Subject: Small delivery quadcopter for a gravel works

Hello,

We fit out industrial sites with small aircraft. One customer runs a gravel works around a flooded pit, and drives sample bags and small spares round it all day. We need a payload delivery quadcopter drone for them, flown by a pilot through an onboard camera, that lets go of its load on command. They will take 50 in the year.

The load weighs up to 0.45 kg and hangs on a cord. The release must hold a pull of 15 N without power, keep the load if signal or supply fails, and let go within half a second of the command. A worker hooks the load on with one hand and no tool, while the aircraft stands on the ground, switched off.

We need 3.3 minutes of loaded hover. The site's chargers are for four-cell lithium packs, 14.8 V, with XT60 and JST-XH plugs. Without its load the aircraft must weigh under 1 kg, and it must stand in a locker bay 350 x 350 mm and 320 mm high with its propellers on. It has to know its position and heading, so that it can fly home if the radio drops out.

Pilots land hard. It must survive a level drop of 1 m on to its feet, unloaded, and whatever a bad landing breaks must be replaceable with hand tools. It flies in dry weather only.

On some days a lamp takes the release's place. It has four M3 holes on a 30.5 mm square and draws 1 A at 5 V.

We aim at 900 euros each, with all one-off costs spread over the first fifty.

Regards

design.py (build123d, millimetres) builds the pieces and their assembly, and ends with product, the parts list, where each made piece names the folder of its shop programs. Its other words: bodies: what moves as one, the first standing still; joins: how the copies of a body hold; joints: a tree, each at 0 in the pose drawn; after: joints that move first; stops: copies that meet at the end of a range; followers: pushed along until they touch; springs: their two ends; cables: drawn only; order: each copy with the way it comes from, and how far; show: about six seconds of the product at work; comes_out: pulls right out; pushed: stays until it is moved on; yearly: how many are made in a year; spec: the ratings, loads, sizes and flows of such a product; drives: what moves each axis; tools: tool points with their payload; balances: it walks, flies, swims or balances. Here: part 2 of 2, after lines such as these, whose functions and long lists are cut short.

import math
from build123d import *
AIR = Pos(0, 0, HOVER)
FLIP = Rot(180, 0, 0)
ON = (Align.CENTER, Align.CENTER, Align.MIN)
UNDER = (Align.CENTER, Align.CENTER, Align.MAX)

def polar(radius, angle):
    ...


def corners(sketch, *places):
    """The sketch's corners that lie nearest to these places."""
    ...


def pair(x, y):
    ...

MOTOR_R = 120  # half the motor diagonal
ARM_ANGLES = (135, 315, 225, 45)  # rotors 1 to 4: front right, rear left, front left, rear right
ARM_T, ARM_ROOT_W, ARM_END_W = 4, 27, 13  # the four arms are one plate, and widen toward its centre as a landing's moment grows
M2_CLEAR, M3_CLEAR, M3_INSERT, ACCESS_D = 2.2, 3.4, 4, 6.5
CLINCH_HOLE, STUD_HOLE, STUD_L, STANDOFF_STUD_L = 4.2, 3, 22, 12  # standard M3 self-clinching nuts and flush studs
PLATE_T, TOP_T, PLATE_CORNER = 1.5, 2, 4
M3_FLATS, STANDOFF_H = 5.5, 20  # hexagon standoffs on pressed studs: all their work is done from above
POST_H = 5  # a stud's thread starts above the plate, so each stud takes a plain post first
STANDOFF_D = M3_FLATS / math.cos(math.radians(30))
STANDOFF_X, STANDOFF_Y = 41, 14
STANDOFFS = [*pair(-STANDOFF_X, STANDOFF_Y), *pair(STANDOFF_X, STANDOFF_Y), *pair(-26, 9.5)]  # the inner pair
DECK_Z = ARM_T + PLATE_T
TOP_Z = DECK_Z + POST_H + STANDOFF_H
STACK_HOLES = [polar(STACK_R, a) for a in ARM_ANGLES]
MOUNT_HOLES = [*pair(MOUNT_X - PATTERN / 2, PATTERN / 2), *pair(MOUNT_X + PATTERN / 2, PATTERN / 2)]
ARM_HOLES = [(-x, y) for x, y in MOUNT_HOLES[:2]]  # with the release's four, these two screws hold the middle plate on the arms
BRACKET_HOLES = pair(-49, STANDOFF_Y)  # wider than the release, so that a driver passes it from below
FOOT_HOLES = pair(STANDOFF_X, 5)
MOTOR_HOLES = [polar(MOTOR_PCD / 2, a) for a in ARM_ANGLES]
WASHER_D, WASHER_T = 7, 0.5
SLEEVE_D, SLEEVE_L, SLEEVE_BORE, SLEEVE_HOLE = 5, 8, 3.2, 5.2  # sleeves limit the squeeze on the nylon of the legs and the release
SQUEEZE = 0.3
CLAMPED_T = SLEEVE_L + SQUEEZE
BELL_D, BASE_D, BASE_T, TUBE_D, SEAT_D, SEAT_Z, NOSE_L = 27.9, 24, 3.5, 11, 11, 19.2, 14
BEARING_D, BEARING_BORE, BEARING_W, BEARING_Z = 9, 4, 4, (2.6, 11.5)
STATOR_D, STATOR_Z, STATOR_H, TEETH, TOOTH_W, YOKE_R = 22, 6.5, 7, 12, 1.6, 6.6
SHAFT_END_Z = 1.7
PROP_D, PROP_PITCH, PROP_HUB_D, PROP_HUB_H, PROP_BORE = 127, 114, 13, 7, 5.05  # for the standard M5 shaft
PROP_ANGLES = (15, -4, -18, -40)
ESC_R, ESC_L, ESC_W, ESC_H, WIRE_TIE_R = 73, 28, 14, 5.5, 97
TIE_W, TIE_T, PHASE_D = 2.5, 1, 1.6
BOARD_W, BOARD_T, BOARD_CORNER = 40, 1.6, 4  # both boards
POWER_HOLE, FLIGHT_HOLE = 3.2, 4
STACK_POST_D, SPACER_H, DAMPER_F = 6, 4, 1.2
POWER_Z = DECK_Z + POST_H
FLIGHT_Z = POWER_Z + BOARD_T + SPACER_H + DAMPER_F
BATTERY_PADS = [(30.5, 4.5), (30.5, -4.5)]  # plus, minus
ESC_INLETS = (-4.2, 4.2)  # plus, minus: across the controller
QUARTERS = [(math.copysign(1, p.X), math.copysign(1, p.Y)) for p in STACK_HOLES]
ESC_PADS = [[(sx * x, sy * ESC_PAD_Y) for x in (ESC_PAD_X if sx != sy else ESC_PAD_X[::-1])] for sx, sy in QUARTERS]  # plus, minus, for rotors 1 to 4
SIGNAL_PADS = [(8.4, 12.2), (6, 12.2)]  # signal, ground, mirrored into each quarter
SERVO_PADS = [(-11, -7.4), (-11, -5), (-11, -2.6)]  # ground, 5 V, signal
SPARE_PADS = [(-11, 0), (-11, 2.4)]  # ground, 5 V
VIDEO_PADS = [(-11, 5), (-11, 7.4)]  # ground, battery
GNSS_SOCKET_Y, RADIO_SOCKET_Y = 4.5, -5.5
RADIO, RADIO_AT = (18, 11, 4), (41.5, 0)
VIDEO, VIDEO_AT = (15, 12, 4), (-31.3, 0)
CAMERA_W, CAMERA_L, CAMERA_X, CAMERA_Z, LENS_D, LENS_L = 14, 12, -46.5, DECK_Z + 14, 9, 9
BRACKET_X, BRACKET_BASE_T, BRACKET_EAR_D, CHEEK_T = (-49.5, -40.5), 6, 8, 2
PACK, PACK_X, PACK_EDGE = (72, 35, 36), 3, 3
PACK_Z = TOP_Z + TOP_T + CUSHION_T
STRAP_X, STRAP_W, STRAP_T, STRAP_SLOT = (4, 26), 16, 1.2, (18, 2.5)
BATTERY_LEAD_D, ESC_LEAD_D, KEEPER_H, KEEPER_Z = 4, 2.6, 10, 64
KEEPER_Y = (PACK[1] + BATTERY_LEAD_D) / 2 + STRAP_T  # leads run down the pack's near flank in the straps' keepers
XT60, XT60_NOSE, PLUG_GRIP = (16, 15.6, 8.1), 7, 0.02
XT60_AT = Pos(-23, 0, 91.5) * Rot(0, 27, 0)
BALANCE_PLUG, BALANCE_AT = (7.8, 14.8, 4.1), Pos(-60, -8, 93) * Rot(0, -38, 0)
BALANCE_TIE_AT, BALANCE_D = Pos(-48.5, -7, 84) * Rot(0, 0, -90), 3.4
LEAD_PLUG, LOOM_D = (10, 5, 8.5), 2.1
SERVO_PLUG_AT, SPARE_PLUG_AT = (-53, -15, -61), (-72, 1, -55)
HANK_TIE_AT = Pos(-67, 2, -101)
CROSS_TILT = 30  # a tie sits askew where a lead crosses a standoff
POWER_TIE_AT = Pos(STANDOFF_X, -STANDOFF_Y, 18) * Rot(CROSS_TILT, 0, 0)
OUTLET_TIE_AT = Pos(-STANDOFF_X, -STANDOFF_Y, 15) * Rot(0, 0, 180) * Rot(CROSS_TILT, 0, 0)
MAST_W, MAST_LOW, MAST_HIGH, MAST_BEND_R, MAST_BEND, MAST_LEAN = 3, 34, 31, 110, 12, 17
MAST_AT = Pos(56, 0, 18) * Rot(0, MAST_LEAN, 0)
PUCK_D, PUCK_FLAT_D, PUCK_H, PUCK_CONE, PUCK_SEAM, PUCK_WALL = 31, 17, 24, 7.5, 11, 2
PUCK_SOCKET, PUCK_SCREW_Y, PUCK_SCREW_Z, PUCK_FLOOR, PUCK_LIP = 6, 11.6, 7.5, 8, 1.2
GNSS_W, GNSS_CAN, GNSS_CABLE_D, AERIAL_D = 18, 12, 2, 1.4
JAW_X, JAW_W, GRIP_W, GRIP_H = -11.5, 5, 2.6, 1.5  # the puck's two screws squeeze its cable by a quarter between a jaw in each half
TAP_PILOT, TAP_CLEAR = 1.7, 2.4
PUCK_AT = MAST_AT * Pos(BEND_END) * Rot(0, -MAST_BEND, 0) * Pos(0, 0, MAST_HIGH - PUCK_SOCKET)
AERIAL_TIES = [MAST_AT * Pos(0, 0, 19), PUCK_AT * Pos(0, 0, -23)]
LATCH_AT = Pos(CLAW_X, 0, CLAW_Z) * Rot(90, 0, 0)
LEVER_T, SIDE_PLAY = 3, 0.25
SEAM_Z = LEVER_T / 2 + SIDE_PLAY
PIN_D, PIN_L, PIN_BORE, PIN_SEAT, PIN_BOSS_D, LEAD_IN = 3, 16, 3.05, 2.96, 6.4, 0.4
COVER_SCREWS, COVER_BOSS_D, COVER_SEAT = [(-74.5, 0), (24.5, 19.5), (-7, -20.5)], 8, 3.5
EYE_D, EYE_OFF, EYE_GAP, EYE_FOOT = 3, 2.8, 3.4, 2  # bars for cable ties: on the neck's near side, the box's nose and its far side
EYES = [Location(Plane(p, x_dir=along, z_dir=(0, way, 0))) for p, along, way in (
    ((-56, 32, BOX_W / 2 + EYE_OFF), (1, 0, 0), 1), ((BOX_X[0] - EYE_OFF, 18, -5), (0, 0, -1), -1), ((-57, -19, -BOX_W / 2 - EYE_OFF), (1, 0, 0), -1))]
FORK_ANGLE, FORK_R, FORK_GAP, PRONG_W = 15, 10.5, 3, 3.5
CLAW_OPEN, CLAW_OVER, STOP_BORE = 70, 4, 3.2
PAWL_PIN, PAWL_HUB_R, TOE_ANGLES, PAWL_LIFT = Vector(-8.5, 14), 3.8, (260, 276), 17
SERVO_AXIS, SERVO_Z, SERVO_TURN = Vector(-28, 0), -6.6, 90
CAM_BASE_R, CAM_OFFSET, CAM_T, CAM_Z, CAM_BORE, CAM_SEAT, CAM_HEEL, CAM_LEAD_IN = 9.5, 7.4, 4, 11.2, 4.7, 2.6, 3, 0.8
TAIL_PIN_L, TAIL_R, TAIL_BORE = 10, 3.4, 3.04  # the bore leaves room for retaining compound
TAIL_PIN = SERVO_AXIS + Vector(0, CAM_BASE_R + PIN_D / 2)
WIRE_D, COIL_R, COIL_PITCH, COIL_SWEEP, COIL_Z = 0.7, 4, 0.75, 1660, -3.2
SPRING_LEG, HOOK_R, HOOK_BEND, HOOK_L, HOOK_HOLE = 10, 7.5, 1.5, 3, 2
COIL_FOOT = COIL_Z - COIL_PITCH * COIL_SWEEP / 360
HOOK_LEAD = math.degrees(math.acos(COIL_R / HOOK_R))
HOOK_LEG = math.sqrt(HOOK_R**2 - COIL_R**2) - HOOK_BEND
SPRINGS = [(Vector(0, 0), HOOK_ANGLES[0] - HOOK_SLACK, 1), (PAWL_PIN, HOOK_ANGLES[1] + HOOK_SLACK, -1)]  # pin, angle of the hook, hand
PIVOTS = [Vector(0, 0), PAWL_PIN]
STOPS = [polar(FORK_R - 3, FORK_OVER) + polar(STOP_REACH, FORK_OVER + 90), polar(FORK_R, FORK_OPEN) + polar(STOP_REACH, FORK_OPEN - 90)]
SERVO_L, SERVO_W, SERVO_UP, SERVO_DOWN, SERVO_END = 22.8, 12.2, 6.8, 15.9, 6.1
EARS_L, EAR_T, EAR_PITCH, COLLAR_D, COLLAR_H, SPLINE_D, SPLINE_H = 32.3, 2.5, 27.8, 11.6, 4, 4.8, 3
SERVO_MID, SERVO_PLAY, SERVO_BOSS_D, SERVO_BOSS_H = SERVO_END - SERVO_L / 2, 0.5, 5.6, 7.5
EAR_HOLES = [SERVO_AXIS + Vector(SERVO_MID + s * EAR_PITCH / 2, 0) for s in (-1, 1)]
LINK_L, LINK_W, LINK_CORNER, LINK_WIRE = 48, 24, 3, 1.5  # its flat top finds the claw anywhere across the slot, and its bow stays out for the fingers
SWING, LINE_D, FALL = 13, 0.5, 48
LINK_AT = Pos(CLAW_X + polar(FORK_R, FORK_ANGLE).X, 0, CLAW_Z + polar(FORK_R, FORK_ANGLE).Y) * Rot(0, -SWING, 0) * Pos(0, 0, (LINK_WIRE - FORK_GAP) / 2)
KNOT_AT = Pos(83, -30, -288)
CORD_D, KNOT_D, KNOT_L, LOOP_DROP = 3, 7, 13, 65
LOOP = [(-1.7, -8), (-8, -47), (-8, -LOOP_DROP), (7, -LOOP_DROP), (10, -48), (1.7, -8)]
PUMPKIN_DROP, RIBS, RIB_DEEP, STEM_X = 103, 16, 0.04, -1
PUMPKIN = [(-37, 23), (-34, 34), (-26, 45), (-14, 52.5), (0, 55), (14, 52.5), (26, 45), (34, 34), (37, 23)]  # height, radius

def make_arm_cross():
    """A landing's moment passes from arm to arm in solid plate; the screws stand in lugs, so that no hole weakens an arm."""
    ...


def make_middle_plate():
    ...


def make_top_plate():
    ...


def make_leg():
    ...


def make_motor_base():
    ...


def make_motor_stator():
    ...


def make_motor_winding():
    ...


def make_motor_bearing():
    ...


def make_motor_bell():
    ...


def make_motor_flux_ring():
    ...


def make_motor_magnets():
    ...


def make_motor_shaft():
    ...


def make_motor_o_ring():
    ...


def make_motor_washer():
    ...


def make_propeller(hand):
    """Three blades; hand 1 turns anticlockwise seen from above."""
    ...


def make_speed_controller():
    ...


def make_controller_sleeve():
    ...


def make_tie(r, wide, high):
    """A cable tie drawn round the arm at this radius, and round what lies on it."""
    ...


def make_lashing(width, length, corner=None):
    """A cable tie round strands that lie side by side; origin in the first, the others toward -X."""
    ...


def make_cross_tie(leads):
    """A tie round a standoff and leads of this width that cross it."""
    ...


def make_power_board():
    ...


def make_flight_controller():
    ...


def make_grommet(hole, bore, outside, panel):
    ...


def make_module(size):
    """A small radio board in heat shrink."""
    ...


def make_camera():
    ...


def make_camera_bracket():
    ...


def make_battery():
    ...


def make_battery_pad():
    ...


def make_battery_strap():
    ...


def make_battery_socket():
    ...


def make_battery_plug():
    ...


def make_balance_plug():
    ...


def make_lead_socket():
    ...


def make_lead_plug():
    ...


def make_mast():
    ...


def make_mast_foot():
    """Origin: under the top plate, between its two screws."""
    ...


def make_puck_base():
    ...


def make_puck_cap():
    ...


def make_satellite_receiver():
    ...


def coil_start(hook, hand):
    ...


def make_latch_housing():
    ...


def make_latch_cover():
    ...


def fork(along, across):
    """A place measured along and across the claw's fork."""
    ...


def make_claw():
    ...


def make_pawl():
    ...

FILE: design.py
def make_cam():
    """A dwell on which the pawl rests, then an arc that lifts it."""
    with BuildPart() as cam:
        with BuildSketch() as plan:
            with BuildLine():
                flank = CenterArc((0, -CAM_OFFSET), CAM_BASE_R + CAM_OFFSET, 90, 78)
                dwell = CenterArc((0, 0), CAM_BASE_R, 90, -45)
                Polyline(flank @ 1, (-CAM_HEEL, -5.5), (5.5, -5.5), dwell @ 1)
            make_face()
            fillet(corners(plan, flank @ 1, dwell @ 1), 1.5)
            fillet(corners(plan, (5.5, -5.5)), 4)
        extrude(amount=CAM_T)
        chamfer(cam.edges().group_by(Axis.Z)[0], CAM_LEAD_IN)  # lifts the tail pin off its rest as the cam goes on
        Cylinder(CAM_BORE / 2, CAM_SEAT, align=ON, mode=Mode.SUBTRACT)  # pressed on the standard 4.8 spline of 21 teeth
        Hole(M2_CLEAR / 2)
    return cam.part


def make_spring(hand):
    """A torsion spring with its hook on +X; the coil runs down from COIL_Z."""
    start = coil_start(0, hand)
    with BuildPart() as spring:
        with BuildLine() as wire:
            coil = Helix(COIL_PITCH, COIL_Z - COIL_FOOT, COIL_R, (0, 0, COIL_FOOT), lefthand=hand < 0, mode=Mode.PRIVATE).rotate(Axis.Z, start)
            tail = Line(coil @ 0 - polar(SPRING_LEG, start + hand * 90), coil @ 0)
            add(coil)
            leg = Line(coil @ 1, coil @ 1 + polar(HOOK_LEG, hand * (90 - HOOK_LEAD)))
            hook = TangentArc(leg @ 1, (HOOK_R, 0, (leg @ 1).Z + HOOK_BEND), tangent=leg % 1)
            Line(hook @ 1, hook @ 1 + (hook % 1) * HOOK_L)
        with BuildSketch(Plane(tail @ 0, z_dir=tail % 0)):
            Circle(WIRE_D / 2)
        sweep(path=wire.wire())
    return spring.part


def make_claw_spring():
    return make_spring(1)


def make_pawl_spring():
    return make_spring(-1)


def make_servo_case():
    with BuildPart() as case:
        with BuildSketch(Plane.XY.offset(-SERVO_DOWN)):
            with Locations((SERVO_MID, 0)):
                RectangleRounded(SERVO_L, SERVO_W, 0.6)
        extrude(amount=SERVO_UP + SERVO_DOWN)
        with BuildSketch():
            with Locations((SERVO_MID, 0)):
                RectangleRounded(EARS_L, SERVO_W, 1)
                with GridLocations(EAR_PITCH, 0, 2, 1):
                    Circle(TAP_CLEAR / 2, mode=Mode.SUBTRACT)
        extrude(amount=EAR_T)
        with BuildSketch(Plane.XY.offset(SERVO_UP)):  # the cap over the gear train
            Circle(COLLAR_D / 2)
            with Locations((-6.6, 0)):
                Circle(2.8)
        extrude(amount=COLLAR_H)
        with Locations((0, 0, SERVO_UP + COLLAR_H)):
            Hole(SPLINE_D / 2 + 0.05, 4)
    return case.part


def make_servo_output():
    top = SERVO_UP + COLLAR_H + SPLINE_H
    with BuildPart() as output:
        with Locations((0, 0, top)):
            Cylinder(SPLINE_D / 2, SPLINE_H + 3.95, align=UNDER)
            with PolarLocations(SPLINE_D / 2, 21):
                Box(0.5, 0.3, SPLINE_H - 0.4, align=UNDER, mode=Mode.SUBTRACT)
            Hole(1, 4.5)
    return output.part


# ================================================================ load
def make_link():
    """A long D. Origin: the middle of the wire, at the top."""
    half, bow = LINK_W / 2, LINK_W / 2 - LINK_L
    with BuildPart() as link:
        with BuildLine(Plane.YZ) as wire:
            FilletPolyline((-half, bow), (-half, 0), (half, 0), (half, bow), radius=LINK_CORNER)
            ThreePointArc((half, bow), (0, -LINK_L), (-half, bow))
        path = wire.wire()
        with BuildSketch(Plane(path @ 0, z_dir=path % 0)):
            Circle(LINK_WIRE / 2)
        sweep(path=path)
    return link.part


def make_load_loop():
    with BuildPart() as loop:
        with BuildLine(Plane.XZ) as cord:
            FilletPolyline(*LOOP, radius=3.2)
        path = cord.wire()
        with BuildSketch(Plane(path @ 0, z_dir=path % 0)):
            Circle(CORD_D / 2)
        sweep(path=path)
        with BuildSketch(Plane.XZ) as knot:
            Rectangle(KNOT_D / 2 + 0.4, KNOT_L, align=(Align.MIN, Align.MAX))
            fillet(knot.vertices().group_by(Axis.X)[-1], 3)
        revolve(axis=Axis.Z)
    return loop.part


def make_pumpkin():
    crown, step = PUMPKIN[-1][0], 360 / RIBS
    with BuildPart() as pumpkin:
        for z, r in PUMPKIN:
            with BuildSketch(Plane.XY.offset(z)):
                with BuildLine():
                    for k in range(RIBS):
                        ThreePointArc(polar(r * (1 - RIB_DEEP), (k + 0.4) * step), polar(r, (k + 0.9) * step), polar(r * (1 - RIB_DEEP), (k + 1.4) * step))
                make_face()
        loft()
        with Locations((0, 0, crown + 35), (0, 0, -crown - 35)):
            Sphere(40, rotation=(90, 0, 0), mode=Mode.SUBTRACT)
        with Locations((STEM_X, 0, crown - 8)):
            Cone(4.6, 3, 19, align=ON)
        with Locations(Plane((STEM_X, 0, PUMPKIN_DROP - LOOP_DROP), z_dir=(1, 0, 0))):
            Hole(CORD_D / 2 + 0.02, 6)  # the loop passes through the stem
    return pumpkin.part


# ================================================================ standard parts
def make_screw(d, length, head_d, head_h, key=0, point=0):
    """A button or pan head, with a hexagon socket of that key or a cross recess."""
    tip = point or 0.12 * d
    with BuildPart() as screw:
        with BuildSketch(Plane.XZ):
            with BuildLine():
                rim, crown = (head_d / 2, 0.15 * head_h if key else 0.5 * head_h), (0.28 * head_d, head_h)
                Polyline(crown, (0, head_h), (0, -length), (0.2 if point else d / 2 - tip, -length), (d / 2, tip - length), (d / 2, 0), (head_d / 2, 0), rim)
                RadiusArc(rim, crown, -0.5 * head_d)
            make_face()
        revolve(axis=Axis.Z)
        with BuildSketch(Plane.XY.offset(head_h)):
            if key:
                RegularPolygon(key / 2, 6, major_radius=False)
            else:
                Rectangle(d, 0.25 * d)
                Rectangle(0.25 * d, d)
        extrude(amount=-0.6 * head_h, mode=Mode.SUBTRACT)
    return screw.part


def make_m3(length):
    return make_screw(3, length, 5.7, 1.65, key=2)


def make_lock_nut(d, flats, metal, high):
    with BuildPart() as nut:
        with BuildSketch():
            RegularPolygon(flats / 2, 6, major_radius=False)
        extrude(amount=metal)
        Cylinder(0.47 * flats, high, align=ON)
        fillet(nut.edges().group_by(Axis.Z)[-1], 0.4)
        Hole(d / 2)
    return nut.part


def make_sleeve(outside, bore, length, align=ON):
    with BuildPart() as sleeve:
        Cylinder(outside / 2, length, align=align)
        Hole(bore / 2)
    return sleeve.part


def make_hexagon_spacer(length):
    with BuildPart() as spacer:
        with BuildSketch():
            RegularPolygon(M3_FLATS / 2, 6, major_radius=False)
        extrude(amount=length)
        Hole(1.5)
    return spacer.part


def make_clinch_nut():
    with BuildPart() as nut:
        Cylinder(3.15, 1.5, align=ON)
        Cylinder(CLINCH_HOLE / 2, 0.9, align=UNDER)
        Hole(1.5)
    return nut.part


def make_stud(length):
    with BuildPart() as stud:
        Cylinder(STUD_HOLE / 2, length, align=ON)
        chamfer(stud.edges().group_by(Axis.Z)[-1], 0.36)
    return stud.part


def make_pin(length):
    with BuildPart() as pin:
        Cylinder(PIN_D / 2, length, align=ON)
        chamfer(pin.edges().filter_by(GeomType.CIRCLE), 0.3)
    return pin.part


# ================================================================ assembly
ARMS = [AIR * Rot(0, 0, a) for a in ARM_ANGLES]
MOTORS = [arm * Pos(MOTOR_R, 0, ARM_T) for arm in ARMS]
PROPS = [m * Pos(0, 0, SEAT_Z) * Rot(0, 0, p - a) for m, p, a in zip(MOTORS, PROP_ANGLES, ARM_ANGLES)]
LATCH, PUCK = AIR * LATCH_AT, AIR * PUCK_AT
SERVO = LATCH * Pos(SERVO_AXIS) * Pos(0, 0, SERVO_Z)
CAMERA = AIR * Pos(CAMERA_X, 0, CAMERA_Z)


def at(places, z, frame=AIR):
    return [frame * Pos(Vector(p) + Vector(0, 0, z)) for p in places]


if __name__ == "__main__":
    leg, m3x8, m3x16 = make_leg(), make_m3(8), make_m3(16)
    base, stator, winding, bearing = make_motor_base(), make_motor_stator(), make_motor_winding(), make_motor_bearing()
    bell, flux_ring, magnets, shaft = make_motor_bell(), make_motor_flux_ring(), make_motor_magnets(), make_motor_shaft()
    o_ring, washer, shaft_screw = make_motor_o_ring(), make_motor_washer(), make_screw(2, 4, 3.8, 1.1, key=1.3)
    anticlockwise, clockwise, prop_nut = make_propeller(1), make_propeller(-1), make_lock_nut(5, 8, 4.7, 6.2)
    controller, sleeve, controller_tie, wire_tie = make_speed_controller(), make_controller_sleeve(), make_tie(ESC_R, ESC_W, ESC_H), make_tie(WIRE_TIE_R, 3 * PHASE_D + 0.4, PHASE_D + 0.2)
    aerial_tie, box_tie = make_lashing(MAST_W, GNSS_CABLE_D + MAST_W + AERIAL_D + 0.1), make_lashing(EYE_D, EYE_D + LOOM_D)
    standoff, post, spacer = make_hexagon_spacer(STANDOFF_H), make_sleeve(STACK_POST_D, SLEEVE_BORE, POST_H), make_hexagon_spacer(SPACER_H)
    insert, clinch_nut, stack_nut = make_sleeve(M3_INSERT, 3, 5, UNDER), make_clinch_nut(), make_lock_nut(3, M3_FLATS, 2.4, 4)
    stud, short_stud = make_stud(STUD_L), make_stud(STANDOFF_STUD_L)
    damper, strap, dowel, socket = make_grommet(FLIGHT_HOLE, 3.1, 6.5, BOARD_T), make_battery_strap(), make_pin(PIN_L), make_lead_socket()
    m2x5, tapping = make_screw(2, 5, 4, 1.6), make_screw(2.2, 9.5, 4.2, 1.8, point=1.76)
    m3_washer, limiter = make_sleeve(WASHER_D, SLEEVE_BORE, WASHER_T), make_sleeve(SLEEVE_D, SLEEVE_BORE, SLEEVE_L)
    leg_seats, mount_seats = [p for m in MOTORS for p in at(MOTOR_HOLES, -ARM_T - CLAMPED_T, m)], at(MOUNT_HOLES, -CLAMPED_T)
    assembly = Compound(children=[
        AIR * make_arm_cross(),  # Arm cross-1
        AIR * Pos(0, 0, ARM_T) * make_middle_plate(),  # Middle plate-1
        AIR * Pos(0, 0, TOP_Z) * make_top_plate(),  # Top plate-1
        *[p * Pos(MOTOR_R, 0, 0) * leg for p in ARMS],  # Leg
        *[p * clinch_nut for p in at(ARM_HOLES, DECK_Z)],  # Arm nut
        *[p * FLIP * m3x8 for p in at(ARM_HOLES, 0)],  # Arm screw, thread lock
        *[p * stud for p in at(STACK_HOLES, ARM_T)],  # Stack stud
        *[p * short_stud for p in at(STANDOFFS, ARM_T)],  # Standoff stud
        *[p * post for p in at(STANDOFFS, DECK_Z)],  # Standoff post
        *[p * Rot(0, 0, 90) * standoff for p in at(STANDOFFS, DECK_Z + POST_H)],  # Standoff
        *[p * FLIP * m3x8 for p in at(BRACKET_HOLES, ARM_T)],  # Deck screw, thread lock
        *[p * m3x8 for p in at(STANDOFFS + FOOT_HOLES, TOP_Z + TOP_T)],  # Top screw, thread lock
        *[p * base for p in MOTORS],  # Motor base
        *[p * stator for p in MOTORS],  # Motor stator
        *[p * winding for p in MOTORS],  # Motor winding
        *[p * Pos(0, 0, z) * bearing for p in MOTORS for z in BEARING_Z],  # Motor bearing
        *[p * bell for p in MOTORS],  # Motor bell
        *[p * flux_ring for p in MOTORS],  # Motor flux ring
        *[p * magnets for p in MOTORS],  # Motor magnets
        *[p * shaft for p in MOTORS],  # Motor shaft
        *[p * o_ring for p in MOTORS],  # Motor O-ring
        *[p * washer for p in MOTORS],  # Motor washer
        *[p * Pos(0, 0, SHAFT_END_Z - 0.4) * FLIP * shaft_screw for p in MOTORS],  # Motor shaft screw, thread lock
        *[p * Pos(0, 0, SQUEEZE) * limiter for p in leg_seats],  # Leg sleeve
        *[p * FLIP * m3_washer for p in leg_seats],  # Leg washer
        *[p * Pos(0, 0, -WASHER_T) * FLIP * m3x16 for p in leg_seats],  # Motor screw, thread lock
        *[p * anticlockwise for p in PROPS[:2]],  # Propeller CCW
        *[p * clockwise for p in PROPS[2:]],  # Propeller CW
        *[p * Pos(0, 0, PROP_HUB_H) * prop_nut for p in PROPS],  # Propeller nut
        *[p * Pos(ESC_R, 0, ARM_T) * controller for p in ARMS],  # Speed controller
        *[p * Pos(ESC_R, 0, ARM_T) * sleeve for p in ARMS],  # Controller sleeve
        *[p * Pos(ESC_R, 0, 0) * controller_tie for p in ARMS],  # Controller tie
        *[p * Pos(WIRE_TIE_R, 0, 0) * wire_tie for p in ARMS],  # Wire tie
        *[p * post for p in at(STACK_HOLES, DECK_Z)],  # Stack post
        AIR * Pos(0, 0, POWER_Z) * make_power_board(),  # Power board-1
        *[p * spacer for p in at(STACK_HOLES, POWER_Z + BOARD_T)],  # Stack spacer
        AIR * Pos(0, 0, FLIGHT_Z) * make_flight_controller(),  # Flight controller-1
        *[p * damper for p in at(STACK_HOLES, FLIGHT_Z)],  # Stack grommet
        *[p * stack_nut for p in at(STACK_HOLES, FLIGHT_Z + BOARD_T + DAMPER_F)],  # Stack nut
        AIR * Pos(*RADIO_AT, DECK_Z) * Rot(0, 0, 90) * make_module(RADIO),  # Radio receiver-1
        AIR * Pos(*VIDEO_AT, DECK_Z) * make_module(VIDEO),  # Video transmitter-1
        AIR * Pos(0, 0, DECK_Z) * make_camera_bracket(),  # Camera bracket-1
        *[p * FLIP * insert for p in at(BRACKET_HOLES, DECK_Z)],  # Bracket insert
        CAMERA * make_camera(),  # Camera-1
        *[CAMERA * Rot(a, 0, 0) * Pos(0, 0, CAMERA_W / 2 + CHEEK_T) * m2x5 for a in (90, -90)],  # Camera screw
        AIR * Pos(0, 0, TOP_Z + TOP_T) * make_battery_pad(),  # Battery pad-1
        AIR * Pos(PACK_X, 0, PACK_Z) * make_battery(),  # Battery-1
        *[AIR * Pos(x, 0, TOP_Z) * Rot(0, 0, a) * strap for x, a in zip(STRAP_X, (0, 180))],  # Battery strap
        AIR * XT60_AT * make_battery_socket(),  # Battery socket-1
        AIR * XT60_AT * make_battery_plug(),  # Battery plug-1
        AIR * BALANCE_AT * make_balance_plug(),  # Balance plug-1
        AIR * Pos(STANDOFF_X, 0, TOP_Z) * make_mast_foot(),  # Mast foot-1
        *[p * insert for p in at(FOOT_HOLES, TOP_Z)],  # Foot insert
        AIR * MAST_AT * make_mast(),  # Mast-1
        PUCK * make_puck_base(),  # Puck base-1
        PUCK * make_puck_cap(),  # Puck cap-1
        PUCK * Pos(0, 0, PUCK_FLOOR) * make_satellite_receiver(),  # Satellite receiver-1
        *[p * FLIP * tapping for p in at(pair(0, PUCK_SCREW_Y), PUCK_SCREW_Z, PUCK)],  # Puck screw
        LATCH * make_latch_housing(),  # Latch housing-1
        LATCH * make_latch_cover(),  # Latch cover-1
        *[p * clinch_nut for p in at(MOUNT_HOLES, DECK_Z)],  # Mount nut
        *[p * Pos(0, 0, SQUEEZE) * limiter for p in mount_seats],  # Mount sleeve
        *[p * FLIP * m3_washer for p in mount_seats],  # Mount washer
        *[p * Pos(0, 0, -WASHER_T) * FLIP * m3x16 for p in mount_seats],  # Mount screw, thread lock
        *[p * insert for p in at(COVER_SCREWS, SEAM_Z, LATCH)],  # Cover insert
        *[p * m3x8 for p in at(COVER_SCREWS, SEAM_Z + COVER_SEAT, LATCH)],  # Cover screw, thread lock
        *[p * dowel for p in at(PIVOTS, -PIN_L / 2, LATCH)],  # Pivot pin
        *[p * dowel for p in at(STOPS, -PIN_L / 2, LATCH)],  # Stop pin
        LATCH * make_claw(),  # Claw-1
        LATCH * Pos(PAWL_PIN) * make_pawl(),  # Pawl-1
        LATCH * Pos(TAIL_PIN) * Pos(0, 0, -LEVER_T / 2) * make_pin(TAIL_PIN_L),  # Tail pin-1
        LATCH * Rot(0, 0, SPRINGS[0][1]) * make_claw_spring(),  # Claw spring-1
        LATCH * Pos(PAWL_PIN) * Rot(0, 0, SPRINGS[1][1]) * make_pawl_spring(),  # Pawl spring-1
        SERVO * make_servo_case(),  # Servo case-1
        SERVO * make_servo_output(),  # Servo output-1
        *[p * FLIP * tapping for p in at(EAR_HOLES, SERVO_Z, LATCH)],  # Servo screw
        SERVO * Pos(0, 0, CAM_Z) * make_cam(),  # Cam-1
        SERVO * Pos(0, 0, CAM_Z + CAM_T) * m2x5,  # Cam screw, thread lock-1
        *[LATCH * p * box_tie for p in EYES],  # Box tie
        AIR * HANK_TIE_AT * make_lashing(LOOM_D, 2 * LOOM_D),  # Hank tie-1
        AIR * POWER_TIE_AT * make_cross_tie(2 * BATTERY_LEAD_D),  # Power lead tie-1
        AIR * OUTLET_TIE_AT * make_cross_tie(2 * LOOM_D),  # Outlet lead tie-1
        AIR * BALANCE_TIE_AT * make_lashing(BATTERY_LEAD_D, BATTERY_LEAD_D + BALANCE_D),  # Balance lead tie-1
        *[AIR * p * Pos(0, GNSS_CABLE_D, 0) * Rot(0, 0, 90) * aerial_tie for p in AERIAL_TIES],  # Aerial tie
        *[AIR * Pos(p) * socket for p in (SERVO_PLUG_AT, SPARE_PLUG_AT)],  # Lead socket
        AIR * Pos(SERVO_PLUG_AT) * make_lead_plug(),  # Servo plug-1
        AIR * LINK_AT * make_link(),  # Load link-1
        AIR * KNOT_AT * make_load_loop(),  # Load loop-1
        AIR * KNOT_AT * Pos(0, 0, -PUMPKIN_DROP) * make_pumpkin(),  # Pumpkin-1
    ])


# ================================================================ product
def spot(frame, *place):
    return (frame * Pos(*place)).position


def where(frame, *place):
    return list(spot(frame, *place))


def names(piece, *numbers):
    """These copies of a piece; one number n gives the first n."""
    return [f"{piece}-{n}" for n in (numbers if len(numbers) > 1 else range(1, numbers[0] + 1))]


def made(folder, material, finish):
    return {"folder": folder, "material": material, "finish": finish}


def unit(name, material, finish, grams, **more):
    return {"bought": name, "material": material, "finish": finish, "grams": grams, **more}


def thread(male, d, pitch, start, end):
    return {"male": male, "d": d, "pitch": pitch, "from": list(start), "to": list(end)}


def screw(name):
    return {"bought": name, "finish": "blackened steel"}


def cable(d, colour, *places):
    """A lead on the airframe through these places; it leaves and arrives along its first and last stretch."""
    points = [Vector(p) for p in places]
    runs = [(b - a).normalized() for a, b in zip(points, points[1:])]
    ways = [(a + b).normalized() for a, b in zip([runs[0], *runs], [*runs, runs[-1]])]
    return {"d": d, "finish": f"{colour} rubber", "through": [["airframe", where(AIR, p), list(w)] for p, w in zip(points, ways)]}


def loom(d, colours, *places, pads=()):
    """Cores bundled round these places; each may start in its own pad under the power board."""
    points, count = [Vector(p) for p in places], len(colours)
    across, cores = Vector(0.1, -1, 0), [[(x, y, POWER_Z), (x - math.copysign(0.8, x - points[0].X), y, POWER_Z - 1.6)] for x, y in pads] or [[] for _ in colours]
    for before, here, after in zip([points[0], *points], points, [*points[1:], points[-1]]):
        way = (after - before).normalized()
        across = (across - way * across.dot(way)).normalized()
        for k, core in enumerate(cores):
            core.append(here + across.rotate(Axis((0, 0, 0), way), 360 * k / count) * (0.52 * d / math.sin(math.pi / count)))
    return [cable(d, colour, *core) for colour, core in zip(colours, cores)]


def arm_cables(angle, quarter, supply_pads):
    """Supply and signal from the power board to one speed controller, and its three phases to the motor."""
    on_arm = lambda r, side, z: (Rot(0, 0, angle) * Pos(r, side, z)).position
    sx, sy = quarter
    over, under, inlet, pads = POWER_Z + BOARD_T + ESC_LEAD_D / 2 + 0.1, POWER_Z - 2.4, ESC_R - ESC_L / 2, ARM_T + 3.4
    leads = []
    for (x, y), side, colour in zip(supply_pads, ESC_INLETS, ("red", "black")):
        leads.append(cable(ESC_LEAD_D, colour, (x, y, over), (x + 2 * sx, y + 4 * sy, over), (x + 8 * sx, y + 8 * sy, over), on_arm(inlet - 16, side, over - 0.6), on_arm(inlet - 4, side, pads), on_arm(inlet, side, pads)))
    x, y = SIGNAL_PADS[0]
    leads += loom(0.8, ("grey", "black"), (sx * (x + 1), sy * (y + 6), under), on_arm(29, 3 * sx * sy, under + 1), on_arm(37, 0, under + 2.2), on_arm(inlet - 12, 0, under + 2.2), on_arm(inlet - 4, 0, pads + 0.6), on_arm(inlet, 0, pads + 0.4), pads=[(sx * x, sy * y) for x, y in SIGNAL_PADS])
    for side in (-1, 0, 1):
        rest = ARM_T + PHASE_D / 2 + 0.1
        leads.append(cable(PHASE_D, "black", on_arm(ESC_R + ESC_L / 2, 4 * side, pads - 1), on_arm(WIRE_TIE_R - 3, 2 * side, rest), on_arm(WIRE_TIE_R + 3, 1.7 * side, rest), on_arm(MOTOR_R - 10.4, 1.7 * side, rest + 0.6)))
    return leads


def crossing(tie, off):
    """The way down through a standoff's tie, this far from the standoff's skin."""
    return [spot(tie * Rot(CROSS_TILT, 0, 0), -STANDOFF_D / 2 - off, 0, z) for z in (3, -3)]


def past_eye(eye):
    """The way down through a tie on the box."""
    return sorted((spot(LATCH_AT * eye, -(EYE_D + LOOM_D) / 2, 0, z) for z in (-2.5, 2.5)), key=lambda p: -p.Z)

def body_cables():
    front, over, under, sockets = PACK_X - PACK[0] / 2, POWER_Z + BOARD_T + 1.6, POWER_Z - 2.4, FLIGHT_Z + BOARD_T + 1.5
    edge, (px, py, pz), (qx, qy, qz) = BOARD_W / 2, SERVO_PLUG_AT, SPARE_PLUG_AT
    servo, beside, lead = ("black", "#3a1512", "dark grey"), -(MAST_W + AERIAL_D + 0.1) / 2, BATTERY_LEAD_D / 2
    keeper = lambda x, y: [(x, y, KEEPER_Z + z) for z in (KEEPER_H / 2 + 1, -KEEPER_H / 2 - 1)]
    return [
        # battery to its socket and its balance plug; the plug down the pack's near flank to the power board
        *[cable(BATTERY_LEAD_D, colour, (front, y, 70), (-38, y, 71), (-46, y, 77), (-48.5, y, 84), (-48, y, 92), (-41, y, 99), spot(XT60_AT, XT60_NOSE - XT60[0], y, 0)) for y, colour in ((3.6, "red"), (-3.6, "black"))],
        *loom(0.9, ("red", *["black"] * 4), (front, -10, 70), (-40, -9.5, 71), (-47, -7.6, 77), BALANCE_TIE_AT.position, (-48.5, -7.6, 92), (-52, -8, 98), spot(BALANCE_AT, BALANCE_PLUG[0] / 2, 0, 0)),
        cable(BATTERY_LEAD_D, "red", spot(XT60_AT, XT60[0], 3.6, 0), (-3.5, 1.5, 83), (4, -8, 81.5), (6, -18.5, 77.5), *keeper(STRAP_X[0] + lead, -KEEPER_Y), (7, -21.3, 53), (11.5, -23.5, 43), (19, -26.5, 34), (31, -24.5, 24.5), *crossing(POWER_TIE_AT, lead), (36, -4, 16), (33.5, 2.5, 15.5), (*BATTERY_PADS[0], over)),
        cable(BATTERY_LEAD_D, "black", spot(XT60_AT, XT60[0], -3.6, 0), (-4.5, -5.5, 82.5), (0.5, -11.5, 81), (2, -18.5, 77.5), *keeper(STRAP_X[0] - lead, -KEEPER_Y), (2.8, -21.3, 52.5), (7.5, -23.5, 41.5), (15.5, -26.5, 31.5), (27.5, -23, 22.5), *crossing(POWER_TIE_AT, 3 * lead), (31, -7.5, 15), (*BATTERY_PADS[1], over)),
        # nine-way ribbon between the boards
        *[cable(0.8, "grey" if k else "red", *[(x, k - 4, z) for x, z in ((-edge, over), (-edge - 2, over), (-edge - 6, (over + sockets) / 2), (-edge - 2, sockets), (-edge, sockets))]) for k in range(9)],
        # satellite receiver: from the puck's jaws all its slack stands in one bow above the pack; it then runs down the mast under both ties
        cable(GNSS_CABLE_D, "black", *[spot(PUCK_AT, x, 0, PUCK_SEAM - GRIP_H / 2) for x in (-GNSS_W / 2, JAW_X, -PUCK_D / 2, -PUCK_D / 2 - 3)], (46, 2, 112), (35, 5, 108.5), (26, 8, 101), (21, 10, 92), (25, 11.5, 83), (35, 12.5, 78),
              (46, 13, 77), (55, 13, 79), (61.5, 11.5, 82), (67, 7.5, 83.5), (70.2, 3.7, 81), *[spot(tie, 0, (MAST_W + GNSS_CABLE_D) / 2, z) for tie in AERIAL_TIES[::-1] for z in (2, -2)],
              spot(MAST_AT, -1, 5.6, 10), (53, 7, 22), (45, 6.5, sockets), (28, GNSS_SOCKET_Y, sockets), (edge, GNSS_SOCKET_Y, sockets)),
        # radio receiver; its screened feeder climbs the mast, and the last 31 mm, which radiate, stand away from the metal
        *loom(0.8, ("red", "grey", "yellow", "black"), (edge, RADIO_SOCKET_Y, sockets), (26, -5, sockets), (35, -2, sockets), (41, -1, 16), (RADIO_AT[0], -1, DECK_Z + RADIO[2])),
        cable(AERIAL_D, "black", (RADIO_AT[0] + RADIO[1] / 2, -3, DECK_Z + 2), (50, -3.5, DECK_Z + 2.5), spot(MAST_AT, 0, -5, -3), spot(MAST_AT, 0, -5.2, 9), *[spot(tie, 0, beside, z) for tie in AERIAL_TIES for z in (-3, 2)],
              (68.5, -5, 80.5), (65, -9.5, 79), (61, -13, 73), (55, -17, 68), (47, -22, 65)),
        # video transmitter, camera and aerial
        *loom(1, ("black", "red"), (-16, 5.5, under), (-20, 3.5, DECK_Z + 2.2), (VIDEO_AT[0] + VIDEO[0] / 2, 3.5, DECK_Z + 2), pads=VIDEO_PADS),
        *loom(0.8, ("red", "yellow", "black"), (CAMERA_X + 1.5 + CAMERA_L / 2, 3, CAMERA_Z - 2), (-37, 3, CAMERA_Z - 2), (-33, 3, CAMERA_Z - 6), (-33, 3, DECK_Z + VIDEO[2])),
        cable(AERIAL_D, "black", (-33, VIDEO[1] / 2, DECK_Z + 2), (-33, 11.5, DECK_Z + 3.5), (-33, 17, DECK_Z + 9), (-33, 18, TOP_Z - 2)),  # stands between the plates
        # the two leads that hang beside the box; the servo's own lead, with its slack tied in a hank
        *loom(0.9, servo, (-17, -4.5, under), (-22, -4, 9.8), (-25.5, -3.8, 11.6), (-30.5, -5, 14.5), (-34, -8, 17), *crossing(OUTLET_TIE_AT, 1.5 * LOOM_D), (-36.5, -21.5, 9.5), (-41, -22.5, 2), (-43, -19.5, -8), (-43.5, -14.5, -17),
              *past_eye(EYES[0]), (-47, -14.3, -35), (px + 0.5, py, pz + 14), (px, py, pz + LEAD_PLUG[2]), pads=SERVO_PADS),
        *loom(0.9, servo[:2], (-17, 0.8, under), (-22, 0, 9.8), (-25.5, -0.8, 11.6), (-31.5, -2.5, 14.7), (-36.2, -7, 17.4), *crossing(OUTLET_TIE_AT, LOOM_D / 2), (-39, -20.5, 11), (-44, -22.5, 4), (-51, -19, -6), (-62, -7, -20), (-67.5, 1.5, -30),
              *past_eye(EYES[1]), (qx + 0.8, qy, qz + 11), (qx, qy, qz + LEAD_PLUG[2]), pads=SPARE_PADS),
        *loom(0.9, servo, (px, py, pz - LEAD_PLUG[2]), (px - 1, py, -76), (-60, -9, -87), (-65.5, -0.5, -94), *[spot(HANK_TIE_AT, 0, 0, z) for z in (2, -2)], (-60.5, 2, -110), (-58, 2, -118), (-64.5, 2, -124), (-71, 2, -116),
              *[spot(HANK_TIE_AT, -LOOM_D, 0, z) for z in (-2, 2)], (-68, 5, -94), (-64, 8, -95.5), (-61, 7, -104), (-55.5, 6, -108.5), (-48, 7, -103), (-43.7, 9, -95), (-44.5, 13.3, -85), *past_eye(EYES[2])[::-1],
              *[spot(LATCH_AT, *p) for p in ((-59, -13, -14), (-53, -10, -15), (-30, -11, -16), (-16, -9, -17), (-12.5, -3, -18), (-17, 0, -18.5), (SERVO_AXIS.X + SERVO_END, 0, -18.5))]),
    ]


MOTOR = "brushless outrunner motor 2207, 2550 KV, shaft 5, 16.8 V 50 A"
CONTROLLER = "brushless speed controller 50 A, 2 to 4 cells, DShot"
SERVO_UNIT = "hobby servo micro 13 g, metal gears, potentiometer, 5 V, 0.18 N m"
BATTERY = "lithium polymer battery pack 4S, 14.8 V, 1.5 Ah, 100 C"
ANODISED, NYLON = "black anodised", "#17191f plastic"
TIES = ("Controller tie", "Wire tie", "Power lead tie", "Outlet lead tie", "Balance lead tie", "Box tie", "Hank tie", "Aerial tie")
FIXED = ("Motor base", "Motor stator", "Motor winding")
TURNING = ("Motor bell", "Motor flux ring", "Motor magnets", "Motor shaft", "Motor O-ring", "Motor washer", "Motor shaft screw, thread lock")
PROPELLERS = names("Propeller CCW", 2) + names("Propeller CW", 2)
FOUR = range(1, 5)
UP, DOWN, NEAR, FAR = [0, 0, 1], [0, 0, -1], [0, -1, 0], [0, 1, 0]
TAUT = list((KNOT_AT.position - (LINK_AT * Pos(0, 0, -LINK_L)).position).normalized())
LOAD_LINE = {"d": LINE_D, "finish": "#9cc0dc plastic", "through": [["link", where(AIR * LINK_AT, 0, 0, -LINK_L), TAUT], ["link", where(AIR * KNOT_AT, 0, 0, 0), TAUT]]}
PUCK_UP = list(PUCK.z_axis.direction)


def put(copies, way=None, travel=30, **more):
    return {"put": [copies] if isinstance(copies, str) else copies, **({"from": way, "travel": travel} if way else {}), **more}


product = {
    "name": "Payload delivery quadcopter drone with a rotary release latch",
    "yearly": 50,
    "balances": True,
    "pieces": {
        "Arm cross": made("arm_cross", "aluminium 7075-T6", ANODISED),
        "Middle plate": made("middle_plate", "aluminium 6061-T6", ANODISED),
        "Top plate": made("top_plate", "phenolic laminate", "#1b1c1f plastic"),
        "Leg": made("leg", "PA12", NYLON),
        "Camera bracket": made("camera_bracket", "PA12", NYLON),
        "Battery pad": made("battery_pad", "foam", "black foam"),
        "Mast": made("mast", "aluminium 6061-T6", ANODISED),
        "Mast foot": made("mast_foot", "PA12", NYLON),
        "Puck base": made("puck_base", "PA12", NYLON),
        "Puck cap": made("puck_cap", "PA12", NYLON),
        "Power board": made("power_board", "FR4", "black plastic"),
        "Flight controller": made("flight_controller", "FR4", "black plastic"),
        "Latch housing": made("latch_housing", "PA12", "#161c28 plastic"),
        "Latch cover": made("latch_cover", "PA12", "#161c28 plastic"),
        "Claw": made("claw", "stainless steel 420", "stainless steel"),
        "Pawl": made("pawl", "stainless steel 420", "stainless steel"),
        "Cam": made("cam", "acetal (POM)", "white plastic"),
        "Claw spring": made("claw_spring", "stainless spring steel 301", "stainless steel"),
        "Pawl spring": made("pawl_spring", "stainless spring steel 301", "stainless steel"),
        "Motor base": unit(MOTOR, "aluminium 7075", "black anodised", 3.7, threads=[thread(False, 3, 0.5, p, p + Vector(0, 0, BASE_T)) for p in MOTOR_HOLES]),
        "Motor stator": unit(MOTOR, "silicon steel", "#4c6b4a paint", 7),
        "Motor winding": unit(MOTOR, "copper", "copper", 4.6),
        "Motor bearing": unit(MOTOR, "bearing steel", "steel", 0.9),
        "Motor bell": unit(MOTOR, "aluminium 7075", "black anodised", 3),
        "Motor flux ring": unit(MOTOR, "steel", "black paint", 5.4),
        "Motor magnets": unit(MOTOR, "neodymium N52H", "nickel", 5),
        "Motor shaft": unit(MOTOR, "titanium", "steel", 2.1, threads=[thread(True, 5, 0.8, (0, 0, SEAT_Z), (0, 0, SEAT_Z + NOSE_L)), thread(False, 2, 0.4, (0, 0, SHAFT_END_Z), (0, 0, 6))]),
        "Motor O-ring": unit(MOTOR, "rubber", "black rubber", 0.01),
        "Motor washer": unit(MOTOR, "brass", "brass", 0.08),
        "Motor shaft screw, thread lock": unit(MOTOR, "steel", "blackened steel", 0.16, threads=[thread(True, 2, 0.4, (0, 0, 0), (0, 0, -4))]),
        "Propeller CCW": unit("propeller 5 x 4.5 inch, three blades, anticlockwise, bore 5", "PC", "#d6be3c plastic", 4),
        "Propeller CW": unit("propeller 5 x 4.5 inch, three blades, clockwise, bore 5", "PC", "#d6be3c plastic", 4),
        "Propeller nut": screw("ISO7040 M5"),
        "Speed controller": unit(CONTROLLER, "FR4", "green plastic", 5),
        "Controller sleeve": unit(CONTROLLER, "polyolefin", "black plastic", 0.5),
        **{n: unit("cable tie 2.5 x 100, nylon, 80 N", "pa66", "black plastic", 0.2, flexible=True) for n in TIES},
        "Standoff": unit("aluminium hexagon spacer M3 x 20, threaded, 5.5 across flats", "aluminium", "black anodised", 1.1, threads=[thread(False, 3, 0.5, (0, 0, 0), (0, 0, STANDOFF_H))]),
        **{n: unit("aluminium round spacer M3 x 5, plain, outside 6", "aluminium", "black anodised", 0.27) for n in ("Stack post", "Standoff post")},
        **{n: unit("aluminium round spacer M3 x 8, plain, outside 5", "aluminium", "black anodised", 0.25) for n in ("Leg sleeve", "Mount sleeve")},
        "Stack spacer": unit("aluminium hexagon spacer M3 x 4, threaded, 5.5 across flats", "aluminium", "black anodised", 0.21, threads=[thread(False, 3, 0.5, (0, 0, 0), (0, 0, SPACER_H))]),
        "Stack grommet": unit("silicone damping grommet M3, for a 4 mm hole in a 1.6 mm board", "silicone", "dark grey rubber", 0.08, flexible=True),
        "Stack nut": screw("ISO10511 M3"),
        **{n: {"bought": "CLINCH M3"} for n in ("Arm nut", "Mount nut")},
        "Stack stud": {"bought": f"STUD M3x{STUD_L}"},
        "Standoff stud": {"bought": f"STUD M3x{STANDOFF_STUD_L}"},
        **{n: screw("ISO7380 M3x16") for n in ("Motor screw, thread lock", "Mount screw, thread lock")},
        **{n: screw("ISO7089 M3") for n in ("Leg washer", "Mount washer")},
        **{n: screw("ISO7380 M3x8") for n in ("Arm screw, thread lock", "Deck screw, thread lock", "Top screw, thread lock", "Cover screw, thread lock")},
        **{n: screw("ISO7045 M2x5") for n in ("Camera screw", "Cam screw, thread lock")},
        **{n: screw("TAPPING 2.2x9.5") for n in ("Puck screw", "Servo screw")},
        **{n: {"bought": "INSERT M3x5"} for n in ("Bracket insert", "Foot insert", "Cover insert")},
        **{n: unit("hardened dowel pin 3 m6 x 16, stainless steel, ISO 8734", "hardened stainless steel", "ground steel", 0.89) for n in ("Pivot pin", "Stop pin")},
        "Tail pin": unit("hardened dowel pin 3 m6 x 10, stainless steel, ISO 8734", "hardened stainless steel", "ground steel", 0.55),
        "Radio receiver": unit("radio control receiver 2.4 GHz with telemetry, 5 V, serial output", "FR4", "black plastic", 1.5),
        "Video transmitter": unit("video transmitter 5.8 GHz 25 mW, 7 to 26 V", "FR4", "black plastic", 2),
        "Camera": unit("nano FPV camera 14 x 14, 5 V", "ABS", "black plastic", 3.5, threads=[thread(False, 2, 0.4, (0, s * CAMERA_W / 2, 0), (0, s * (CAMERA_W / 2 - 4), 0)) for s in (-1, 1)]),
        "Satellite receiver": unit("GNSS receiver with compass and patch antenna, 18 x 18, 5 V", "FR4", "#b9a27c plastic", 7),
        "Battery": unit(BATTERY, "pouch cells in shrink film", "#b4bcaa plastic", 178),
        "Battery strap": unit("hook-and-loop battery strap 16 x 220 with buckle and keeper", "webbing", "black fabric", 3.5, flexible=True),
        "Battery socket": unit("XT60 connector socket, 60 A", "pa66", "#c9b463 plastic", 3.6),
        "Battery plug": unit("XT60 connector plug, 60 A", "pa66", "#c9b463 plastic", 3.3),
        "Balance plug": unit("JST-XH connector plug, 5 ways", "pa66", "#c8ccd0 plastic", 0.5),
        "Lead socket": unit("lead connector socket, 3 ways, 2.54 pitch, keyed", "pa66", "#cfcdc0 plastic", 0.4),
        "Servo plug": unit("lead connector plug, 3 ways, 2.54 pitch, keyed", "pa66", "#cfcdc0 plastic", 0.4),
        "Servo case": unit(SERVO_UNIT, "pa6, glass-filled", "#1f3c96 plastic", 12.7),
        "Servo output": unit(SERVO_UNIT, "brass", "brass", 0.7, threads=[thread(False, 2, 0.4, (0, 0, SERVO_UP + COLLAR_H + SPLINE_H), (0, 0, SERVO_UP + COLLAR_H - 1.5))]),
        "Load link": unit("welded long D ring 1.5 x 24 x 48, stainless", "stainless steel", "stainless steel", 1.8),
        "Load loop": unit("braided cord 3 mm, knotted", "cord", "black fabric", 1, flexible=True, prop=True),
        "Pumpkin": unit("small white pumpkin", "gourd", "#d9d6c4 plastic", 400, prop=True),
    },
    "bodies": {
        "airframe": ["Arm cross-1"],
        **{f"rotor {k}": [*(f"{p}-{k}" for p in TURNING), PROPELLERS[k - 1], f"Propeller nut-{k}"] for k in FOUR},
        "cam": ["Servo output-1", "Cam-1", "Cam screw, thread lock-1"],
        "pawl": ["Pawl-1", "Tail pin-1"],
        "claw": ["Claw-1"],
        "link": ["Load link-1", "Load loop-1", "Pumpkin-1"],
    },
    "joins": [
        *[[n, "Middle plate-1", "press"] for n in names("Arm nut", 2) + names("Mount nut", 4) + names("Stack stud", 4) + names("Standoff stud", 6)],
        *[[f"Controller sleeve-{k}", "Arm cross-1", "glue"] for k in FOUR],  # double-sided tape
        *[[f"{tie}-{k}", "Arm cross-1", "tie"] for k in FOUR for tie in ("Controller tie", "Wire tie")],
        # The inserts are knurled, and melted in with a hot tip
        *[[n, "Camera bracket-1", "press"] for n in names("Bracket insert", 2)],
        *[[n, "Mast foot-1", "press"] for n in names("Foot insert", 2)],
        *[[n, "Latch housing-1", "press"] for n in names("Cover insert", 3)],
        *[[n, "Latch housing-1", "press"] for n in names("Pivot pin", 2) + names("Stop pin", 2)],  # and shut in between two blind bores
        *[[n, "Middle plate-1", "glue"] for n in ("Radio receiver-1", "Video transmitter-1")],  # double-sided tape
        *[[n, "Battery-1", "tie"] for n in names("Battery strap", 2)],  # drawn tight through the buckle and shut on its hooks
        *[[f"{lead} lead tie-1", f"Standoff-{k}", "tie"] for lead, k in (("Outlet", 1), ("Power", 3))],
        *[[n, "Mast-1", "tie"] for n in names("Aerial tie", 2)],
        *[[n, "Latch housing-1", "tie"] for n in names("Box tie", 3)],
        ["Battery pad-1", "Top plate-1", "glue"],  # by its adhesive back
        # Both plugs are held by their sprung contacts, and pull apart by hand
        ["Battery plug-1", "Battery socket-1", "press"],
        ["Servo plug-1", "Lead socket-1", "press"],
        ["Mast-1", "Mast foot-1", "glue"],
        ["Puck base-1", "Mast-1", "glue"],
        ["Satellite receiver-1", "Puck base-1", "glue"],
        ["Tail pin-1", "Pawl-1", "glue"],  # retaining compound: a safe press would crack the hardened eye
        ["Cam-1", "Servo output-1", "press"],  # the spline forms its own teeth in the bore
    ],
    "joints": [
        *[{"name": f"rotor {k}", "type": "hinge", "on": "airframe", "moves": f"rotor {k}", "at": where(MOTORS[k - 1], 0, 0, STATOR_Z), "axis": UP} for k in FOUR],
        {"name": "release", "type": "hinge", "on": "airframe", "moves": "cam", "at": where(SERVO, 0, 0, CAM_Z), "axis": FAR, "range": [0, SERVO_TURN]},
        {"name": "pawl", "type": "hinge", "on": "airframe", "moves": "pawl", "at": where(LATCH, PAWL_PIN), "axis": FAR, "range": [0, PAWL_LIFT + 1]},
        {"name": "claw", "type": "hinge", "on": "airframe", "moves": "claw", "at": where(LATCH, 0, 0, 0), "axis": FAR, "range": [-CLAW_OVER, CLAW_OPEN]},
        # Nothing guides the load: this slide is the start of its free fall from the open claw
        {"name": "drop", "type": "slide", "on": "airframe", "moves": "link", "at": where(AIR * LINK_AT, 0, 0, 0), "axis": DOWN, "range": [0, FALL], "comes_out": True, "after": {"release": SERVO_TURN}},
    ],
    "followers": [
        {"joint": "pawl", "between": ["Tail pin-1", "Cam-1"], "toward": -1},
        {"joint": "claw", "between": ["Claw-1", "Load link-1"], "pushed": True},  # the link pushes it shut; once the pawl lifts, its spring throws it open with or without a load
    ],
    "stops": [{"joint": "claw", "at": end, "between": ["Claw-1", pin]} for end, pin in zip((-CLAW_OVER, CLAW_OPEN), names("Stop pin", 2))],
    "springs": [
        {"copy": copy, "from": ["airframe", where(LATCH, pin + polar(COIL_R, coil_start(hook, hand)) + polar(SPRING_LEG, coil_start(hook, hand) - hand * 90) + Vector(0, 0, COIL_FOOT))],
         "to": [body, where(LATCH, pin + polar(HOOK_R, hook))]}
        for (pin, hook, hand), copy, body in zip(SPRINGS, ("Claw spring-1", "Pawl spring-1"), ("claw", "pawl"))
    ],
    "drives": [
        *[{"joint": f"rotor {k}", "by": [f"Motor stator-{k}", f"Motor magnets-{k}"], "rated": 0.09, "peak": 0.19, "speed": 180000} for k in FOUR],
        {"joint": "release", "by": ["Servo case-1", "Servo output-1"], "rated": 0.06, "peak": 0.18, "speed": 600},
    ],
    "tools": [{"on": "Claw-1", "at": where(LATCH, fork(FORK_R, -FORK_GAP / 2)), "payload_kg": 0.45}],
    # Rails: battery 14.8 V (16.8 full), 24 A in loaded hover, through the XT60, 12 AWG leads and a shunt to the power board's planes.
    #   Any one motor may take its rated 24 A, or its peak of 51 A in a manoeuvre. The flight controller reads the shunt, and eases the
    #   throttle to hold the sum to the plug's 60 A lasting (thrust of 1.8 times the loaded weight) and to 100 A for 3 s; it counts the charge too.
    #   The pack and the motors' line have no fuse or cut-off, which would drop the aircraft: a buzzer warns at 14 V,
    #   and so does the pilot's transmitter, to which the radio receiver reports the voltage.
    #   Three branches, each behind a fuse of its own: a converter of 5 V 2 A for the flight controller alone, whose regulator makes 3.3 V 0.2 A;
    #   a second converter of 5 V 2 A for the servo and the spare outlet; and 14.8 V 0.2 A for the video transmitter.
    # Each motor: three 20 AWG phases from the 50 A controller on its arm, which has a 16 AWG pair and a DShot pair from the power board.
    #   All four arms are wired alike, red from square pad to square pad; each motor's direction is set in its controller.
    # Servo: 5 V, ground and PWM from the power board, through the plug pair beside the box. Spare outlet: 5 V and ground, at the box's nose.
    # Flight controller: nine-way ribbon. Satellite receiver and compass: six-way cable; radio receiver: four-way cable; both from the flight controller.
    # Video transmitter: battery pair from the power board; it feeds the camera. No brakes, encoders or stop button: the
    #   transmitter's kill switch stops the motors, and the XT60 isolates them.
    "cables": [*(c for arm in zip(ARM_ANGLES, QUARTERS, ESC_PADS) for c in arm_cables(*arm)), *body_cables(), LOAD_LINE],
    "order": [
        put("Arm cross-1"),
        {"group": "deck", "steps": [
            put("Middle plate-1"), put(names("Arm nut", 2) + names("Mount nut", 4), UP), put(names("Stack stud", 4) + names("Standoff stud", 6), DOWN),
            put(names("Standoff post", 6), UP), put(names("Standoff", 6), UP),  # with thread lock on the studs
            {"group": "nose", "steps": [put("Camera bracket-1"), put(names("Bracket insert", 2), DOWN), put("Camera-1", UP), put("Camera screw-1", NEAR), put("Camera screw-2", FAR)]},
            put("@nose", UP), put(names("Deck screw, thread lock", 2), DOWN)]},
        put("@deck", UP),
        {"group": "latch", "steps": [
            put("Latch housing-1"), put(names("Cover insert", 3), NEAR), put(names("Pivot pin", 2) + names("Stop pin", 2), NEAR),
            put(["Servo case-1", "Servo output-1"], FAR), put(names("Servo screw", 2), FAR),
            put(["Claw spring-1", "Pawl spring-1"], NEAR),  # on the jig, each wound in open view and dropped behind its jig pin
            put("Claw-1", NEAR), {"group": "pawl", "steps": [put("Pawl-1"), put("Tail pin-1", NEAR)]}, put("@pawl", NEAR),
            put("Cam-1", NEAR), put("Cam screw, thread lock-1", NEAR), put("Latch cover-1", NEAR), put(names("Cover screw, thread lock", 3), NEAR),
            put(names("Mount sleeve", 4), UP)]},
        put("@latch", DOWN),
        put(names("Mount washer", 4), DOWN, 80),
        put(names("Mount screw, thread lock", 4), DOWN, 80),
        put(names("Arm screw, thread lock", 2), DOWN),  # all six are started before any is tightened
        *[put([*(f"{p}-{k}" for p in FIXED + TURNING), *names("Motor bearing", 2 * k - 1, 2 * k)], UP) for k in FOUR],
        put(names("Leg", 4), DOWN),
        put(names("Leg sleeve", 16), DOWN),
        put(names("Leg washer", 16), DOWN),
        put(names("Motor screw, thread lock", 16), DOWN),
        put(names("Stack post", 4), UP),
        put("Power board-1", UP),  # with all its leads, which are soldered on the bench, over a preheater
        put(names("Stack spacer", 4), UP),
        *[put([f"Speed controller-{k}", f"Controller sleeve-{k}"], UP) for k in FOUR],
        put(names("Controller tie", 4) + names("Wire tie", 4), in_place="tied"),
        put(["Radio receiver-1", "Video transmitter-1"], UP),
        {"group": "controller", "steps": [put("Flight controller-1"), put(names("Stack grommet", 4), UP)]},
        put("@controller", UP),
        put(names("Stack nut", 4), UP),
        {"group": "mast", "steps": [
            put("Mast foot-1"), put(names("Foot insert", 2), UP), put("Mast-1", list(MAST_AT.z_axis.direction)),
            {"group": "puck", "steps": [put("Puck base-1"), put("Satellite receiver-1", PUCK_UP), put("Puck cap-1", PUCK_UP), put(names("Puck screw", 2), [-v for v in PUCK_UP])]},
            put("@puck", PUCK_UP)]},
        {"group": "top", "steps": [put("Top plate-1"), put("@mast", [1, 0, 0]), put(names("Top screw, thread lock", 7, 8), UP)]},
        put("@top", UP),
        put(names("Top screw, thread lock", 6), UP),
        put(["Power lead tie-1", "Outlet lead tie-1", *names("Aerial tie", 2), *names("Box tie", 3), "Hank tie-1"], in_place="tied"),
        put("Battery pad-1", UP),
        put("Battery-1", UP, 50),
        put(names("Battery strap", 2), in_place="threaded"),  # through the top plate's slots
        put(["Battery socket-1", "Balance plug-1"], UP),
        put("Balance lead tie-1", in_place="tied"),
        put(names("Lead socket", 2), DOWN),
        put("Servo plug-1", DOWN),
        put(PROPELLERS, UP),
        put(names("Propeller nut", 4), UP),
        put("Battery plug-1", list(XT60_AT.x_axis.direction), 8),
        put("Load link-1", in_place="threaded"),  # pushed up the slot into the open claw, which clicks shut
        put("Pumpkin-1", DOWN),
        put("Load loop-1", in_place="tied"),
    ],
    "show": [
        {"move": {f"rotor {k}": way * 1400 for k, way in zip(FOUR, (1, 1, -1, -1))}, "seconds": 2, "steady": True},
        {"move": {**{f"rotor {k}": way * 2450 for k, way in zip(FOUR, (1, 1, -1, -1))}, "release": SERVO_TURN}, "seconds": 1.5, "steady": True},
        {"move": {**{f"rotor {k}": way * 3500 for k, way in zip(FOUR, (1, 1, -1, -1))}, "drop": FALL}, "seconds": 1.5, "steady": True},
        {"move": {f"rotor {k}": way * 4200 for k, way in zip(FOUR, (1, 1, -1, -1))}, "seconds": 1, "steady": True},
    ],
    "spec": {"grams": 710, "volts": 14.8, "watts": 350, "run_hours": 0.055, "drop_mm": 1000, "loads": [{"on": "Claw-1", "newtons": 15, "way": DOWN, "at": where(LATCH, fork(FORK_R, -FORK_GAP / 2))}]},
}
